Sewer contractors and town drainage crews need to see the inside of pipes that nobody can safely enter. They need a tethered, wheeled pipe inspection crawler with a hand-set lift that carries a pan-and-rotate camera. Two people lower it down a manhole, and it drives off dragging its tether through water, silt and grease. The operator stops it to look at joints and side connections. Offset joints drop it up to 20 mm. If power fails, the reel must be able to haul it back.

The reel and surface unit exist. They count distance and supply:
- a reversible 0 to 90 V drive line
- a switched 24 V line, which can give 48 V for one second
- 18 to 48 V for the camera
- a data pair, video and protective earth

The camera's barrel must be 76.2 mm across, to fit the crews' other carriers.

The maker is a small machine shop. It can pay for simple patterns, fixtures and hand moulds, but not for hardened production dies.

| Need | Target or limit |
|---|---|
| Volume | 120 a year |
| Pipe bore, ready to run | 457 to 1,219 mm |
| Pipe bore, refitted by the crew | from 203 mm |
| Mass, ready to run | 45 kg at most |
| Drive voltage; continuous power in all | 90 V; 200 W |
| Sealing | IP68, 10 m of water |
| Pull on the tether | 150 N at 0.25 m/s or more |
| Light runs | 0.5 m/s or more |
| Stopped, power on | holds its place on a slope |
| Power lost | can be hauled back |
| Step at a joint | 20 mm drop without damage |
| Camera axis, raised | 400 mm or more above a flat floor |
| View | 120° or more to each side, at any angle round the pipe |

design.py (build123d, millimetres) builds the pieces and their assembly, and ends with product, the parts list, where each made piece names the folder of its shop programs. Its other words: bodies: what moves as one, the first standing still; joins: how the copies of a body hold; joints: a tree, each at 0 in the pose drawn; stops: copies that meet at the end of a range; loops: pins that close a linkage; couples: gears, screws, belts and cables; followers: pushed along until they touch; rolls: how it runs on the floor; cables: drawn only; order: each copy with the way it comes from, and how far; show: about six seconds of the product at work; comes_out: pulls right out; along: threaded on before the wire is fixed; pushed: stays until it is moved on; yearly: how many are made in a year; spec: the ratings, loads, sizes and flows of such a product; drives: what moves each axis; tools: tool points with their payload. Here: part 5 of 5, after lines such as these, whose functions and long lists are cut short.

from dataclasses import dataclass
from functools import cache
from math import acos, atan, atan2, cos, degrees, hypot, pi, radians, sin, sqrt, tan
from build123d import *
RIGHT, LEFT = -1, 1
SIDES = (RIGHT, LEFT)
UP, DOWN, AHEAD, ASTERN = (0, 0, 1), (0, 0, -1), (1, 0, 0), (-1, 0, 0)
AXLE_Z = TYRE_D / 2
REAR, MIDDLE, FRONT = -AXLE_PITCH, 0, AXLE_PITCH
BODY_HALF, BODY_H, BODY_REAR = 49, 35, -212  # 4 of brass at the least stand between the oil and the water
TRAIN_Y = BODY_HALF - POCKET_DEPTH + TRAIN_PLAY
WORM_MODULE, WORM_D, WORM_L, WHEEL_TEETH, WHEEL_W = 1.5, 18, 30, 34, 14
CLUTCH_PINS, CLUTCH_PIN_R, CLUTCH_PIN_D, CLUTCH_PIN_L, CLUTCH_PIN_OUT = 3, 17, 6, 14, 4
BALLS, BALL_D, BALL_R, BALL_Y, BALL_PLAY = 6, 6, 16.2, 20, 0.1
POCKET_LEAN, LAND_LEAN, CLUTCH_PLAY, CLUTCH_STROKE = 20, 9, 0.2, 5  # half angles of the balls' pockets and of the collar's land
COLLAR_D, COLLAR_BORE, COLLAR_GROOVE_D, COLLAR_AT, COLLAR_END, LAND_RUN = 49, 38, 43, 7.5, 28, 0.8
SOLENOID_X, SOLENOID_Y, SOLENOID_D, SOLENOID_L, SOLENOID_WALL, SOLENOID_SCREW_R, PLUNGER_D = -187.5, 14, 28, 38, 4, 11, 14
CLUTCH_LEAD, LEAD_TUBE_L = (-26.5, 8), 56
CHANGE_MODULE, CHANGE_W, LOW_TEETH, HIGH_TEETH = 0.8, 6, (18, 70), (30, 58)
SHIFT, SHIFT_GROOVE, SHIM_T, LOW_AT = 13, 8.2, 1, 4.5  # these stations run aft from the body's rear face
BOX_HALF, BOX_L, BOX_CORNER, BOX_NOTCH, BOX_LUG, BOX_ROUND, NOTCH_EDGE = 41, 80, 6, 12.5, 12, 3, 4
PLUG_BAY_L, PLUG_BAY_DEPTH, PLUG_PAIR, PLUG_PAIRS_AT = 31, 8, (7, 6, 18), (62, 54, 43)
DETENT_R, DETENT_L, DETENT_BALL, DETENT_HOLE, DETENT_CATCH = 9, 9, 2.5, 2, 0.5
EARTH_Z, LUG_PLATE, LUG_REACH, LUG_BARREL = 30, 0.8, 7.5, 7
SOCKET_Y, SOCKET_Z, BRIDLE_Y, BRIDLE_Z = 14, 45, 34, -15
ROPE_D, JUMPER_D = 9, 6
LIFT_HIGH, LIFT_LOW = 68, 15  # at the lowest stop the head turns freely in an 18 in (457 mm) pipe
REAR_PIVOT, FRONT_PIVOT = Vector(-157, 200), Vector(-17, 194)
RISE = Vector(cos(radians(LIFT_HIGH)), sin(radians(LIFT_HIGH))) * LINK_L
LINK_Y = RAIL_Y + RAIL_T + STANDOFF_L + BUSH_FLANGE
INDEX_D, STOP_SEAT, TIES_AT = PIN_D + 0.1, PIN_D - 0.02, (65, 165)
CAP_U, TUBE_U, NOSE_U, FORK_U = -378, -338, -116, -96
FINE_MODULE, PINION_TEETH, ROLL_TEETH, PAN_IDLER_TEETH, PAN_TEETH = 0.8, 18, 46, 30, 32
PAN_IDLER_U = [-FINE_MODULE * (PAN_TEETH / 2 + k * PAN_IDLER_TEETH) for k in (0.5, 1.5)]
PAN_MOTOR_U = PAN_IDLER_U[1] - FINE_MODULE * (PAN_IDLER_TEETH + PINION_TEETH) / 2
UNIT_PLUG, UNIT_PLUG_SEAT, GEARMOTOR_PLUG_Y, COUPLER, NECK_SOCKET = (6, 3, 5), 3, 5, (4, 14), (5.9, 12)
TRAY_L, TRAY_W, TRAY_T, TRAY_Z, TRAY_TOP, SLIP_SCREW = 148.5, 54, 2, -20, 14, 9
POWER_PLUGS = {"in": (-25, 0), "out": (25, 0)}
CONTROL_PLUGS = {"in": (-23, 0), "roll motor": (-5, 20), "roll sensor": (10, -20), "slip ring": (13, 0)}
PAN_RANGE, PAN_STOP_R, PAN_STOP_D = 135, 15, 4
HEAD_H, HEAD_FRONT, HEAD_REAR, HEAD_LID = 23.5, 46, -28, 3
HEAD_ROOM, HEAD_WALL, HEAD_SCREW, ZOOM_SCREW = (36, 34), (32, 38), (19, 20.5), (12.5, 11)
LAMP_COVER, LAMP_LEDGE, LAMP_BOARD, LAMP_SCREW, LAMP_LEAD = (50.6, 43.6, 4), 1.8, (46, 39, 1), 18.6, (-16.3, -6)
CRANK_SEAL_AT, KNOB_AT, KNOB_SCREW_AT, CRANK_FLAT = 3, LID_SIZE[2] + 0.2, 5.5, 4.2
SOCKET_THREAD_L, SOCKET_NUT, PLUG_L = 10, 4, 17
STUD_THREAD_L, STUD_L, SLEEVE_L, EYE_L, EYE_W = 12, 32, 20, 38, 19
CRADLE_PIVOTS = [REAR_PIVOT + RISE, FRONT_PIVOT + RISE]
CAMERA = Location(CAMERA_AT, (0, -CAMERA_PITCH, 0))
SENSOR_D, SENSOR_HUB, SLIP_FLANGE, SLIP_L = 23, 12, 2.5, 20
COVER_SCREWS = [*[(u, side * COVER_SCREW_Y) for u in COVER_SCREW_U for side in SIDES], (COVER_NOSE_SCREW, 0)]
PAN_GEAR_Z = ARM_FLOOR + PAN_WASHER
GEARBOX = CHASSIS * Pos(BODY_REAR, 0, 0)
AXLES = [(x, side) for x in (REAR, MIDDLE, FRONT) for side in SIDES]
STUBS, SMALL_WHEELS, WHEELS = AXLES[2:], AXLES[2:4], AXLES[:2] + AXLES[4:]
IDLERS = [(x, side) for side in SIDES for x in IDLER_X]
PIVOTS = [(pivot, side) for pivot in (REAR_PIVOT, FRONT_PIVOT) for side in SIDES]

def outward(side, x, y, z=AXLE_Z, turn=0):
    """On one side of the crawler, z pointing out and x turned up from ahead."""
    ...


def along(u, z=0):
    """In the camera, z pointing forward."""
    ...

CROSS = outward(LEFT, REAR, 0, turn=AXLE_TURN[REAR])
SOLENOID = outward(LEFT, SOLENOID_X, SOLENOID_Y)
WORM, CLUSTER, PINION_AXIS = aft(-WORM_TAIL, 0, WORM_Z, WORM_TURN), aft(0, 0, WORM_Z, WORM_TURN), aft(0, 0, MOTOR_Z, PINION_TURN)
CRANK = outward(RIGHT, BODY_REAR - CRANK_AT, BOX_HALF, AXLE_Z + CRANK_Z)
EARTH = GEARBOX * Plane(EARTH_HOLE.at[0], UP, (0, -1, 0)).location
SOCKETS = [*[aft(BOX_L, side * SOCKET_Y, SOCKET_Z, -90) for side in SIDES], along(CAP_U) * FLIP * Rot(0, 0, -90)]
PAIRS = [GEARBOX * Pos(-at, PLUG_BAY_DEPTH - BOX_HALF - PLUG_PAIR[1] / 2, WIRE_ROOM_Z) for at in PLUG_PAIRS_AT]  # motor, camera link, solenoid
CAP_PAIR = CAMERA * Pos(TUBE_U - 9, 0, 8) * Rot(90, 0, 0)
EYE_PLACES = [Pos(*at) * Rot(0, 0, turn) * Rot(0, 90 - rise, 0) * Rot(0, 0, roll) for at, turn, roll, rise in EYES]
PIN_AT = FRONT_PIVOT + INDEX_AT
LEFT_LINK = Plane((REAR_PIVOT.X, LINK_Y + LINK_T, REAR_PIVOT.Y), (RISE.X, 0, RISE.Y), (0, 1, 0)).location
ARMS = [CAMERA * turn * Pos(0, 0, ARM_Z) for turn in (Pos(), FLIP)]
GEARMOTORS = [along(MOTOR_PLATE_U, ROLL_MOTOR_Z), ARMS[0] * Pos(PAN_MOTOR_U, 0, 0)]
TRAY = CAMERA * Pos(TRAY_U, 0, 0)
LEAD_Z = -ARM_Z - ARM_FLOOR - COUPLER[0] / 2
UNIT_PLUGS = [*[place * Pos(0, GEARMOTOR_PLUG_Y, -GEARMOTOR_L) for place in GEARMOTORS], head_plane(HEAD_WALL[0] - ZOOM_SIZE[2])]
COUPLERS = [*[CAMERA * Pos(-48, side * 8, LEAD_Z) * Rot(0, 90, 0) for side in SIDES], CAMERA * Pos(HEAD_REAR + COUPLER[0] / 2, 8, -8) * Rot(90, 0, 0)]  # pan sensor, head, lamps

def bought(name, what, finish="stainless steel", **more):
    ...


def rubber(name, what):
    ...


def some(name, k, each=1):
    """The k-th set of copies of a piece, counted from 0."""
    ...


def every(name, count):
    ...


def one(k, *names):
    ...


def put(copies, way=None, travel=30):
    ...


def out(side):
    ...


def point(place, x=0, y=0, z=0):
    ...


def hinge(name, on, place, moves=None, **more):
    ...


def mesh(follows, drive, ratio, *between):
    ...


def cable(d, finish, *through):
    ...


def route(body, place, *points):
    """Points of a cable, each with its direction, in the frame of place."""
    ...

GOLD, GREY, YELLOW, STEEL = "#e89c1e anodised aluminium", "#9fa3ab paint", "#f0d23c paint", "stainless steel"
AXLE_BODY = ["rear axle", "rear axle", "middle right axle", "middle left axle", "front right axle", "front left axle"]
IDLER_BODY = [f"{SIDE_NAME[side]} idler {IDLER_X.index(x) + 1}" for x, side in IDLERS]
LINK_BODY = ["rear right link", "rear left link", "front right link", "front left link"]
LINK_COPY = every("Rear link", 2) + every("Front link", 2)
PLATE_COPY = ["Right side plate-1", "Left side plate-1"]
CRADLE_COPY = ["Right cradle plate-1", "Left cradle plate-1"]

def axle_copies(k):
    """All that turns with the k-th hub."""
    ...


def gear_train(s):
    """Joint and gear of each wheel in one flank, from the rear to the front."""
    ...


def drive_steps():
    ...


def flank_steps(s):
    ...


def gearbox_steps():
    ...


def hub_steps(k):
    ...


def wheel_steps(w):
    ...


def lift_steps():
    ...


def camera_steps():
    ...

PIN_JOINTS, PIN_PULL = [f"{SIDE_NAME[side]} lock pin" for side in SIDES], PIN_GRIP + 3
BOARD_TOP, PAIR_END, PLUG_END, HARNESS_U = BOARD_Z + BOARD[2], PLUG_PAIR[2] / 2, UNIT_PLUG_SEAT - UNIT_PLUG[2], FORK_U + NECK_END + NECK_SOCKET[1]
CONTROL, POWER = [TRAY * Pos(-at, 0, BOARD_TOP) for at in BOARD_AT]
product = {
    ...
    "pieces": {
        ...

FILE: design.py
        **rubber("Can seal", "ORING 54.5x1.5"), **rubber("Crank seal", "ORING 7.5x1.5"), **rubber("Tube seal", "ORING 67x2"), **rubber("Neck flange seal", "ORING 16.5x1.5"),
        **rubber("Yoke seal", "ORING 22x1.5"), **rubber("Trunnion seal", "ORING 9.8x1.5"), **rubber("Lens ring seal", "ORING 26.3x1"),
        **bought("Corner screw", "ISO10642 M4x12", "blackened steel"), **bought("Rim screw", "ISO7380 M8x16", "blackened steel"),
        **bought("Nose bolt", "ISO4762 M8x20", "blackened steel"), **bought("Cradle middle screw", "ISO4762 M5x16", "blackened steel"),
        **{name: {"bought": what, "finish": STEEL} for name, what in {
            "Plate screw": "ISO7380 M4x10", "Sump screw": "ISO7380 M4x10", "Fork screw": "ISO4762 M4x10", "Solenoid screw": "ISO4762 M3x8", "Pivot nut": "ISO4035 M8x1", "Rear cap screw": "ISO10642 M3x6",
            "Retainer screw": "ISO10642 M3x10", "Earth screw": "ISO4762 M4x8", "Cluster clip": "DIN6799 9", "Pinion set screw": "ISO4026 M4x5", "Motor screw": "ISO4762 M4x12", "Gearbox dowel": "ISO2338 4x12",
            "Flange screw": "ISO4762 M5x20", "Gearbox screw": "ISO4762 M5x50", "Can screw": "ISO4026 M4x12", "Side cover screw": "ISO10642 M3x12", "Knob screw": "ISO4026 M4x8",
            "Axle nut": "ISO7040 M8", "Tie screw": "ISO7380 M4x8", "Tie nut": "ISO4032 M4", "Small wheel screw": "ISO4762 M5x10",
            "Foot screw": "ISO4762 M4x12", "Rail screw": "ISO7380 M5x16", "Stop dowel": "ISO2338 6x24", "Cradle end screw": "ISO10642 M5x16",
            "Neck screw": "ISO10642 M3x10", "Neck nut": "ISO4035 M16x1", "Chassis screw": "ISO4762 M3x35", "Gearmotor screw": "ISO10642 M2x6",
            "Slip ring screw": "ISO4762 M2x8", "Board standoff": "STANDOFF M3x8", "Board screw": "ISO7380 M3x6", "Arm dowel": "ISO2338 3x8", "Arm screw": "ISO4762 M4x16",
            "Pan idler pin": "ISO2338 4x10", "Trunnion nut": "ISO4035 M8x0.75", "Arm cover screw": "ISO4762 M3x12", "Pan stop pin": "ISO2338 4x8",
            "Head cover screw": "ISO4762 M2.5x8", "Zoom module screw": "ISO10642 M2x10", "Lamp board screw": "ISO4762 M2x4",
        }.items()},
    },
    "bodies": {
        "chassis": ["Body-1"],
        "rear axle": axle_copies(0) + axle_copies(1) + one(0, "Cross shaft", "Clutch key", "Clutch dog") + every("Gear key", 2),
        "worm wheel": ["Worm wheel-1", "Clutch cage-1", *every("Clutch pin", CLUTCH_PINS), *every("Clutch ball", BALLS)],
        "clutch collar": ["Clutch collar-1"],
        "clutch fork": one(0, "Clutch solenoid plunger", "Clutch fork", "Fork screw"),
        **{AXLE_BODY[k]: axle_copies(k) for k in range(2, 6)},
        **{name: one(k, "Idler", "Idler bearing") for k, name in enumerate(IDLER_BODY)},
        "worm": one(0, "Worm shaft", "Front worm bearing inner ring", "Rear worm bearing inner ring", "Shim", "Feather key", "Cluster clip"),
        "cluster": one(0, "Low gear", "High gear"),
        "drive motor": one(0, "Drive motor shaft", "Pinion shaft", "Low pinion", "Pinion set screw", "Pilot bearing inner ring"),
        "shift knob": one(0, "Shift crank", "Shift shoe", "Crank seal", "Shift knob", "Knob screw", "Detent plunger"),
        "detent": ["Detent ball-1"],
        **{name: one(s, "Lock pin") for s, name in enumerate(PIN_JOINTS)},
        **{name: [LINK_COPY[k], *some("Pivot bush", k, 4), *every("Cable tie", 2) * (k == 1)] for k, name in enumerate(LINK_BODY)},
        "cradle": [
            *CRADLE_COPY, *one(0, "Saddle", "Band clamp", "Camera tube", "Rear cap", "Camera nose", "Neck seal", "Motor plate", "Gearmotor", "Tray", "Tray steady", "Roll sensor", "Slip ring", "Control board", "Power board", "Unit plug"),
            *one(1, "Jumper socket", "Jumper plug", "Link plug", "Air valve"), *every("Rear cap screw", 2),
            *[copy for name, count in {"Upper pivot screw": 4, "Cradle end screw": 4, "Cradle middle screw": 2, "Tube seal": 2, "Neck bearing": 2, "Chassis spacer": 8, "Chassis screw": 4, "Gearmotor screw": 2, "Slip ring screw": 2, "Board standoff": 8, "Board screw": 8}.items() for copy in every(name, count)],
        ],
        "roll motor": one(0, "Gearmotor shaft", "Pinion"),
        "fork": [
            *one(0, "Yoke", "Neck", "Neck flange seal", "Roll friction washer", "Roll gear", "Roll disc spring", "Neck nut", "Roll sensor rotor", "Slip ring rotor", "Neck socket", "Pan sensor", "Grommet"),
            *one(1, "Gearmotor", "Unit plug"), *every("Lead coupler", 2), *some("Gearmotor screw", 1, 2),
            *[copy for name, count in {"Neck bearing inner ring": 2, "Neck screw": 4, "Fork arm": 2, "Yoke seal": 2, "Arm dowel": 4, "Arm screw": 4, "Pan bearing": 2, "Trunnion seal": 2, "Pan idler pin": 3, "Arm cover": 2, "Arm seal": 2, "Arm cover screw": 2 * len(COVER_SCREWS), "Pan cap": 2}.items() for copy in every(name, count)],
        ],
        "pan motor": one(1, "Gearmotor shaft", "Pinion"),
        "pan idler 1": ["Pan idler-1"],
        "pan idler 2": ["Pan idler-2"],
        "head": [
            *one(0, "Head", "Pan gear", "Pan disc spring", "Pan sensor rotor", "Sensor shim", "Head cover", "Head seal", "Zoom module", "Lamp board", "Lamp cover", "Lamp seal", "Lens ring", "Lens ring seal", "Window"), *one(2, "Unit plug", "Lead coupler"),
            *[copy for name, count in {"Trunnion": 2, "Pan stop pin": 2, "Pan bearing inner ring": 2, "Pan friction washer": 2, "Trunnion nut": 2, "Head cover screw": 4, "Zoom module screw": 4, "Lamp board screw": 2}.items() for copy in every(name, count)],
        ],
    },
    "joins": [
        *[[copy, "Body-1", "press"] for copy in every("Stub bearing", 4) + every("Idler pin", 12) + every("Gearbox dowel", 2) + one(0, "Pilot bearing", "Worm seal")],
        *[[copy, PLATE_COPY[k % 2], "press"] for k in range(6) for copy in one(k, "Axle bearing", "Axle seal")],
        *[[*one(k, "Idler bearing", "Idler"), "press"] for k in range(12)],
        *[[copy, "Worm wheel-1", "press"] for copy in every("Clutch pin", CLUTCH_PINS)],
        *[[copy, "Worm shaft-1", "press"] for copy in one(0, "Front worm bearing inner ring", "Rear worm bearing inner ring")],
        ["High gear-1", "Low gear-1", "press"], ["Low pinion-1", "Pinion shaft-1", "press"], ["Shift shoe-1", "Shift crank-1", "press"], ["Cluster clip-1", "Worm shaft-1", "snap"],
        *[[*one(k, "Small tyre", "Small wheel core"), "overmould"] for k in range(2)],
        *[[*one(k, "Stop dowel", name), "press"] for k in range(2) for name in ("Rail", "Lock block")],
        *[[copy, LINK_COPY[k], "press"] for k in range(4) for copy in some("Pivot bush", k, 4)],
        ["Band clamp-1", "Camera tube-1", "clamp"], ["Band clamp-1", "Saddle-1", "clamp"],
        *[[copy, "Camera nose-1", "press"] for copy in every("Neck bearing", 2) + ["Neck seal-1"]],
        *[[copy, "Neck-1", "glue"] for copy in one(0, "Roll sensor rotor", "Neck socket")],
        *[[f"Unit plug-{k + 1}", unit, "press"] for k, unit in enumerate([*every("Gearmotor", 2), "Zoom module-1"])],
        *[[copy, "Tray-1", "press"] for copy in every("Board standoff", 8)],
        *[[copy, "Yoke-1", "press"] for copy in every("Arm dowel", 4)],
        *[[copy, f"Fork arm-{k // 2 + 1}", "press"] for k, copy in enumerate(every("Pan idler pin", 3))],
        *[[*one(k, "Pan bearing", "Fork arm"), "press"] for k in range(2)],
        # the pinions are driven by their flats; the glue keeps them from sliding
        *[[*one(k, *pair), "glue"] for k in range(2) for pair in (("Pinion", "Gearmotor shaft"), ("Pan cap", "Arm cover"))],
        ["Lead tube-1", "Body-1", "glue"], ["Grommet-1", "Fork arm-2", "snap"], *[[copy, LINK_COPY[1], "tie"] for copy in every("Cable tie", 2)],
        # the trunnions go in wet with sealant, which no join names
        *[[copy, "Head-1", "press"] for copy in every("Trunnion", 2) + every("Pan stop pin", 2)],
        ["Window-1", "Lens ring-1", "glue"],
        # thread locker, on what is set or turns; the other screws take it too, but for the earth screw, the oil plugs, the nut-locked pivots and the wheels' patch-locked set screws
        ["Neck nut-1", "Neck-1", "glue"], *[[*one(k, "Trunnion nut", "Trunnion"), "glue"] for k in range(2)],
        ["Pinion set screw-1", "Pinion shaft-1", "glue"], ["Knob screw-1", "Shift knob-1", "glue"], ["Detent plunger-1", "Shift knob-1", "glue"], ["Lens ring-1", "Head-1", "glue"],
        ["Fork screw-1", "Clutch solenoid plunger-1", "glue"], *[[copy, "Gearbox-1", "glue"] for copy in every("Bridle stud", 2)],
        *[[f"Upper pivot screw-{k + 1}", CRADLE_COPY[k % 2], "glue"] for k in range(4)],
    ],
    "joints": [
        hinge("rear axle", "chassis", outward(LEFT, REAR, 0)),
        *[hinge(AXLE_BODY[k], "chassis", outward(LEFT, AXLES[k][0], AXLES[k][1] * BODY_HALF)) for k in range(2, 6)],
        *[hinge(name, "chassis", outward(LEFT, x, side * TRAIN_Y)) for name, (x, side) in zip(IDLER_BODY, IDLERS)],
        hinge("worm wheel", "chassis", CROSS),
        {"name": "neutral", "type": "slide", "on": "chassis", "moves": "clutch fork", "at": point(SOLENOID), "axis": out(LEFT), "range": [0, CLUTCH_STROKE]},
        {"name": "clutch collar", "type": "slide", "on": "worm wheel", "moves": "clutch collar", "at": point(CROSS, 0, 0, COLLAR_END), "axis": out(LEFT), "range": [0, CLUTCH_STROKE]},
        hinge("worm", "chassis", WORM),
        hinge("drive motor", "chassis", PINION_AXIS),
        hinge("shift knob", "chassis", CRANK, holds_by=["Detent ball-1", "Side cover-1"]),
        {"name": "detent", "type": "slide", "on": "shift knob", "moves": "detent", "at": point(CRANK, 0, DETENT_R, KNOB_AT), "axis": out(RIGHT), "range": [0, DETENT_CATCH + 0.1]},
        {"name": "gear shift", "type": "slide", "on": "worm", "moves": "cluster", "at": point(CLUSTER), "axis": ASTERN, "range": [0, SHIFT]},
        *[{"name": name, "type": "slide", "on": "chassis", "moves": name, "at": [PIN_AT.X, side * LINK_Y, PIN_AT.Y], "axis": out(side), "range": [0, PIN_PULL], "comes_out": True} for name, side in zip(PIN_JOINTS, SIDES)],
        hinge("lift", "chassis", outward(LEFT, FRONT_PIVOT.X, -LINK_Y, FRONT_PIVOT.Y), LINK_BODY[2], range=[0, LIFT_HIGH - LIFT_LOW], after=dict.fromkeys(PIN_JOINTS, PIN_PULL), holds_by=["Lock pin-1", "Front link-1"]),
        hinge("cradle", LINK_BODY[2], outward(LEFT, CRADLE_PIVOTS[1].X, -LINK_Y, CRADLE_PIVOTS[1].Y)),
        *[hinge(LINK_BODY[k], "chassis", outward(LEFT, PIVOTS[k][0].X, PIVOTS[k][1] * LINK_Y, PIVOTS[k][0].Y)) for k in (0, 1, 3)],
        hinge("camera rotation", "cradle", along(FORK_U), "fork"),
        hinge("roll motor", "cradle", GEARMOTORS[0]),
        hinge("camera pan", "fork", CAMERA, "head", range=[-PAN_RANGE, PAN_RANGE]),
        *[hinge(f"pan idler {k + 1}", "fork", ARMS[0] * Pos(u, 0, PAN_GEAR_Z)) for k, u in enumerate(PAN_IDLER_U)],
        hinge("pan motor", "fork", GEARMOTORS[1]),
    ],
    "loops": [{"between": [LINK_BODY[k], "cradle"], "at": [(PIVOTS[k][0] + RISE).X, PIVOTS[k][1] * LINK_Y, (PIVOTS[k][0] + RISE).Y], "axis": out(LEFT)} for k in (0, 1, 3)],
    "stops": [
        *[{"joint": "lift", "at": at, "between": ["Front link-1", "Stop dowel-1"]} for at in (0, LIFT_HIGH - LIFT_LOW)],
        *[{"joint": "camera pan", "at": at, "between": ["Pan stop pin-1", "Fork arm-1"]} for at in (-PAN_RANGE, PAN_RANGE)],
        {"joint": "neutral", "at": 0, "between": ["Clutch solenoid plunger-1", "Clutch solenoid-1"]},
        {"joint": "clutch collar", "at": CLUTCH_STROKE, "between": ["Clutch collar-1", "Clutch dog-1"]},
        {"joint": "gear shift", "at": 0, "between": ["Low gear-1", "Shim-1"]},
        {"joint": "gear shift", "at": SHIFT, "between": ["Low gear-1", "Cluster clip-1"]},
    ],
    "couples": [
        *[mesh(joint, before, -1, gear, driver) for s in range(2) for (before, driver), (joint, gear) in zip(gear_train(s), gear_train(s)[1:])],
        mesh("worm wheel", "rear axle", 1, "Clutch ball-1", "Clutch dog-1"),
        mesh("worm", "worm wheel", WHEEL_TEETH, "Worm shaft-1", "Worm wheel-1"),
        mesh("drive motor", "worm", -LOW_TEETH[1] / LOW_TEETH[0], "Low pinion-1", "Low gear-1"),
        mesh("roll motor", "camera rotation", -ROLL_TEETH / PINION_TEETH, "Pinion-1", "Roll gear-1"),
        mesh("pan idler 1", "camera pan", -PAN_TEETH / PAN_IDLER_TEETH, "Pan idler-1", "Pan gear-1"),
        mesh("pan idler 2", "pan idler 1", -1, "Pan idler-2", "Pan idler-1"),
        mesh("pan motor", "pan idler 2", -PAN_IDLER_TEETH / PINION_TEETH, "Pinion-2", "Pan idler-2"),
    ],
    "followers": [
        {"joint": "gear shift", "between": ["Low gear-1", "Shift shoe-1"], "pushed": True},
        {"joint": "detent", "between": ["Detent ball-1", "Side cover-1"], "toward": -1},
        {"joint": "clutch collar", "between": ["Clutch collar-1", "Clutch fork-1"], "pushed": True},
    ],
    "rolls": {"along": AHEAD, "wheels": [[AXLE_BODY[AXLES.index(axle)], f"Tyre-{w + 1}"] for w, axle in enumerate(WHEELS)], "driven_by": "rear axle"},
    "drives": [
        # 0.445 N m x 3.89 x 34 x 0.43 (the worm at a friction of 0.1) in low gear, 0.32 m/s on these tyres; at rest the worm locks itself
        {"joint": "rear axle", "by": ["Drive motor-1", "Drive motor shaft-1"], "rated": 25, "peak": 40, "speed": 136},
        # the solenoid's pull, less its spring, at the start of its stroke: on 24 V, and on 48 V to pull in
        {"joint": "neutral", "by": ["Clutch solenoid-1", "Clutch solenoid plunger-1"], "rated": 1, "peak": 7, "speed": 200},
        # 0.45 N m from each gearmotor; the clutches slip at the peak
        {"joint": "camera rotation", "by": ["Gearmotor-1", "Gearmotor shaft-1"], "rated": 1, "peak": 1.2, "speed": 45},
        {"joint": "camera pan", "by": ["Gearmotor-2", "Gearmotor shaft-2"], "rated": 0.5, "peak": 0.6, "speed": 50},
    ],
    "tools": [{"on": "Window-1", "at": point(CAMERA, HEAD_FRONT), "payload_kg": 0}],
    # The surface unit feeds the tether, which plugs into the tether socket; it holds each rail's fuse, the ground-fault trip and the stop button.
    #   0 to 90 V, to be limited to 2.8 A and 165 W: drive motor, by the motor plug under the side cover; reversed for backing
    #   24 V, 0.4 A (48 V for a second to pull in): clutch solenoid, by the solenoid plug and a twin lead in a potted tube; off for neutral
    #   18 to 48 V, 1.4 A, with RS-485 and video: by the link plugs and the jumper to the power board
    #   12 V, 1.7 A from the power board: control board, whose bridges drive both gearmotors (0.4 A each) and whose switch feeds the lamps (0.6 A)
    #   5 V, 0.1 A from the control board: controller and both angle sensors
    #   through the slip ring and the neck socket: pan motor (2), pan sensor (3), zoom module with video (4), lamps (2); each coupler has its own key
    # The stop button cuts the 90 V rail, shorts the motor, and cuts the camera's rail with both its drives. It leaves the solenoid on, so that the worm holds the crawler.
    # Protective earth runs by a core of its own to the earth screw, and is never switched.
    # Without any supply the clutch opens, loaded or not, so that the crawler can be pulled back.
    # Cores that run together are drawn as one cable
    "cables": [
        # towing bridle
        cable(ROPE_D, "black plastic", *route("chassis", Pos(), (BODY_REAR - BOX_L - STUD_L, -BRIDLE_Y, AXLE_Z + BRIDLE_Z, -1, 0, 0), (-366, -68, 78, 0, -1, -1), (-357, -127, 43, -0.1, -1, -0.3), (-367, -177, 29, 0, -1, -0.25), (-350, -224, 20, 0.55, -1, -0.2), (-307, -273, 11, 1, -0.9, -0.15), (-213, -323, 5, 1, -0.25, 0), (-155, -325, 5, 1, 0.15, 0)), *route("chassis", EYE_PLACES[0], (0, 0, 0, 0, 0, 1))),
        cable(ROPE_D, "black plastic", *route("chassis", Pos(), (BODY_REAR - BOX_L - STUD_L, BRIDLE_Y, AXLE_Z + BRIDLE_Z, -1, 0, 0), (-378, 12, 72, -0.3, -0.7, -1), (-378, -66, 9, 0, -1, -0.2), (-375, -114, 5, 0.2, -1, 0), (-314, -220, 5, 0.9, -1, 0), (-222, -262, 5, 1, -0.15, 0)), *route("chassis", EYE_PLACES[1], (0, 0, 0, 0, 0, 1))),
        # in the gearbox
        cable(2, "red plastic", *route("chassis", GEARBOX, (-70, -16, 40.5, 1, 0, 0), (-63, -23, 40.5, 0, -1, 0)), *route("chassis", PAIRS[0], (0, 7, 16, 0, -1, 0), (0, 0, PAIR_END, 0, 0, -1))),
        cable(2, "red plastic", *route("chassis", PAIRS[0], (0, 0, -PAIR_END, 0, 0, -1), (0, 7, -16, 0, 1, 0)), *route("chassis", GEARBOX, (-PLUG_PAIRS_AT[0], -23.2, 8.5, 0, 1, 0))),
        cable(2, "grey plastic", *route("chassis", GEARBOX, (-70, -10.5, 40.5, 1, 0, 0), (-55, -23, 40.5, 0.1, -1, 0)), *route("chassis", PAIRS[1], (0, 7, 16, 0, -1, 0), (0, 0, PAIR_END, 0, 0, -1))),
        cable(2, "grey plastic", *route("chassis", PAIRS[1], (0, 0, -PAIR_END, 0, 0, -1), (-3, 5.5, -14, -0.3, 1, 0), (-4, 11.5, -8, 0, 0.2, 1)), *route("chassis", GEARBOX, (-58, -12, 28, 0, 1, 0.4), (-59, 3, 35, -0.2, 1, 0.6), (-70, 12, 42, -1, 0.1, 0.1))),
        cable(1.4, "white plastic", *route("chassis", GEARBOX, (-70, -13, 43.5, 1, 0, 0), (-59, -24, 43.5, 0.1, -1, 0), (-56.5, -32, 43.5, 0.7, -1, 0)), *route("chassis", PAIRS[2], (-7, 0, 18, 1, 0, -0.2), (0, 0, PAIR_END, 0, 0, -1))),
        cable(
            1.4, "white plastic", *route("chassis", PAIRS[2], (0, 0, -PAIR_END, 0, 0, -1), (-7, 0, -17, -1, 0, -0.1)),
            *route("chassis", GEARBOX, (-55, -31.3, 7, 0, 1, 0), (-50, *CLUTCH_LEAD, 1, 0, 0), (9, *CLUTCH_LEAD, 1, 0, 0), (18, -31, 6, 1, -0.3, -0.4)), *route("chassis", SOLENOID, (5, -1, -SOLENOID_L, 0, 0, 1)),
        ),
        cable(2, "green plastic", *route("chassis", GEARBOX, (-70, -9, 43.5, 1, 0, 0), (-56, 2, 41, 0.1, 1, -0.3)), *route("chassis", EARTH, (LUG_REACH, 0, LUG_BARREL, 0, 0, -1))),
        # jumper, up the left rear link
        cable(
            JUMPER_D, "black rubber", *route("chassis", SOCKETS[1], (18, 0, PLUG_L, 1, 0, 0)), *route("chassis", Pos(), (-280, 60, 178, 1, 0, 0), (-205, 70, 182, 1, 0.1, 0.1), (-158, 73, 204, 0.5, -0.1, 1)),
            *route(LINK_BODY[1], LEFT_LINK, (45, 0, 7, 1, 0, -0.3), *[(at, 0, JUMPER_D / 2 + 0.1, 1, 0, 0) for at in (TIES_AT[0] - 3, TIES_AT[1] + 5)]), *route("cradle", CAMERA, (-270, 56, 0, -1, -0.2, 0.1), (-370, 46, 0, -1, 0, 0)), *route("cradle", SOCKETS[2], (18, 0, PLUG_L, -1, 0, 0)),
        ),
        # in the camera
        # the cap's lead lies in a loop, so that it is plugged with the cap off
        cable(3, "grey plastic", *route("cradle", CAMERA, (CAP_U + SOCKET_THREAD_L, 0, 0, 1, 0, 0), (-358, 0, 10, 0, 0, 1), (-357, 12, 21, 0, 1, 0), (-356, 24, 0, 0, 0, -1), (-353, 0, -24, 0.1, -1, 0), (-349, -23, -4, 0.1, 0, 1)), *route("cradle", CAP_PAIR, (0, 0, PAIR_END, 0, 0, -1))),
        cable(3, "grey plastic", *route("cradle", CAP_PAIR, (0, 0, -PAIR_END, 0, 0, -1)), *route("cradle", CAMERA, (-336, 20, 10, 1, 0, 0), (-315, 2, 10, 1, -0.3, 0)), *route("cradle", POWER, (*POWER_PLUGS["in"], 0, 0, 0, -1))),
        cable(2.5, "grey plastic", *route("cradle", POWER, (*POWER_PLUGS["out"], 0, 0, 0, 1), (33, 0, 18, 1, 0, 0)), *route("cradle", CONTROL, (*CONTROL_PLUGS["in"], 0, 0, 0, -1))),
        cable(2, "red plastic", *route("cradle", CONTROL, (*CONTROL_PLUGS["roll motor"], 0, 0, 0, 1)), *route("cradle", UNIT_PLUGS[0], (0, 0, PLUG_END, 0, 0, 1))),
        cable(1.5, "white plastic", *route("cradle", CONTROL, (*CONTROL_PLUGS["roll sensor"], 0, 0, 0, 1)), *route("cradle", TRAY, (-14, -15, 17, 1, 0.1, 0.2), (-4, -14, 18, 1, 0, 0), (2, -9, 7.2, 0, 0.4, -1))),
        cable(2.5, "grey plastic", *route("cradle", CONTROL, (*CONTROL_PLUGS["slip ring"], 0, 0, 0, 1), (21, 0, 13, 1, 0, 0)), *route("cradle", TRAY, (-TRAY_T - SLIP_L, 0, 0, 1, 0, 0))),
        cable(1, "red plastic", *route("fork", CAMERA, (HARNESS_U, 0, 1.2, 1, 0, 0), (-100, 0, 1.2, 1, 0, 0), (-84, 0, 0, 1, 0, -0.2), (-77, 0, -8, 0, 0, -1), (-76.5, 2, -17, 0.2, 0.3, -1)), *route("fork", UNIT_PLUGS[1], (-UNIT_PLUG[0] / 2, 0, PLUG_END / 2, 1, 0, 0))),
        *[
            cable(
                1.4, finish, *route("fork", CAMERA, (HARNESS_U, side, -0.8, 1, 0, 0), (-100, 1.5 * side, -1, 1, 0, 0), (-84, 0.8 * side, -2.5, 1, 0, -0.3), (-77, 0.8 * side - 2, -10, 0, 0, -1), (-76.8, 0.8 * side - 2, -16.5, 0, 0, -1)),
                *route("fork", CAMERA, (-72.5, 0.8 * side - 1, -20.8, 1, 0.2, -0.2), (PAN_MOTOR_U, 0.8 * side, -25, 0, 0, -1), (PAN_MOTOR_U, 0.8 * side, -30, 0, 0, -1), (-62, 3 * side, LEAD_Z, 1, 0.5 * side, 0)), *route("fork", place, (0, 0, 0, 0, 0, 1)),
            )
            for side, finish, place in zip(SIDES, ("white plastic", "grey plastic"), COUPLERS)
        ],
        cable(1.4, "white plastic", *route("fork", COUPLERS[0], (0, 0, COUPLER[1], 0, 0, 1)), *route("fork", CAMERA, (-8.3, -8, LEAD_Z, 1, 0, 0))),
        cable(
            1.4, "grey plastic", *route("fork", COUPLERS[1], (0, 0, COUPLER[1], 0, 0, 1)), *route("fork", CAMERA, (-22, 7.5, LEAD_Z, 1, 0, 0), (-13, 5, -41, 0.6, -0.3, -1), (-5, 1.5, -45, 1, -0.3, 0)),
            *route("head", CAMERA, (0, 0, -40, 0, 0, 1), (0, 0, -19.5, 0, 0, 1), (-5, 0, -15, -1, 0, 0), (-20, 0, -15, -1, 0, 0), (-24.5, 0, -12, -0.3, 0.3, 1)), *route("head", COUPLERS[2], (0, 0, 0, 0, 0, 1)),
        ),
        cable(1.4, "grey plastic", *route("head", CAMERA, (-20, 0, -15, -1, 0, 0), (-24.5, 4, -11, 0, 0.3, 1), (-23, 7, -4, 0.2, -0.3, 1)), *route("head", UNIT_PLUGS[2], (UNIT_PLUG[0] / 2, 0, PLUG_END / 2, -1, 0, 0))),
        cable(1.4, "red plastic", *route("head", COUPLERS[2], (0, 0, COUPLER[1], 0, 0, 1)), *route("head", CAMERA, (-19, LAMP_LEAD[0], -7, 1, 0, 0), (28, *LAMP_LEAD, 1, 0, 0), (HEAD_WALL[1], *LAMP_LEAD, 1, 0, 0))),
    ],
    "order": [
        *drive_steps(), *flank_steps(0), *flank_steps(1), put("Oil plug washer-2", out(RIGHT)), put("Oil plug-2", out(RIGHT)),
        *gearbox_steps(), *lift_steps(), *[step for k in range(6) for step in hub_steps(k)],
        *camera_steps(), *[step for w in range(4) for step in wheel_steps(w)],
        put(every("Bridle eye", 2), UP),  # each comes swaged on its rope, with its stud
    ],
    "show": [
        {"light": True, "seconds": 0.3},
        {"move": {"rear axle": 150}, "seconds": 1.5},
        {"move": {"camera pan": 120}, "seconds": 1},
        {"move": {"camera rotation": 360}, "seconds": 2},
        {"move": {"camera pan": 0}, "seconds": 0.8},
        {"move": dict.fromkeys(PIN_JOINTS, PIN_PULL), "seconds": 0.3},
        {"move": {"lift": LIFT_HIGH - LIFT_LOW}, "seconds": 1.2},
        {"move": dict.fromkeys(PIN_JOINTS, 0), "seconds": 0.3},
        {"move": {"rear axle": 0, "camera pan": -60}, "seconds": 1.5},
    ],
    "spec": {
        "grams": 39500,
        "volts": 90,
        "watts": 200,
        "ip": 68,
    },
}
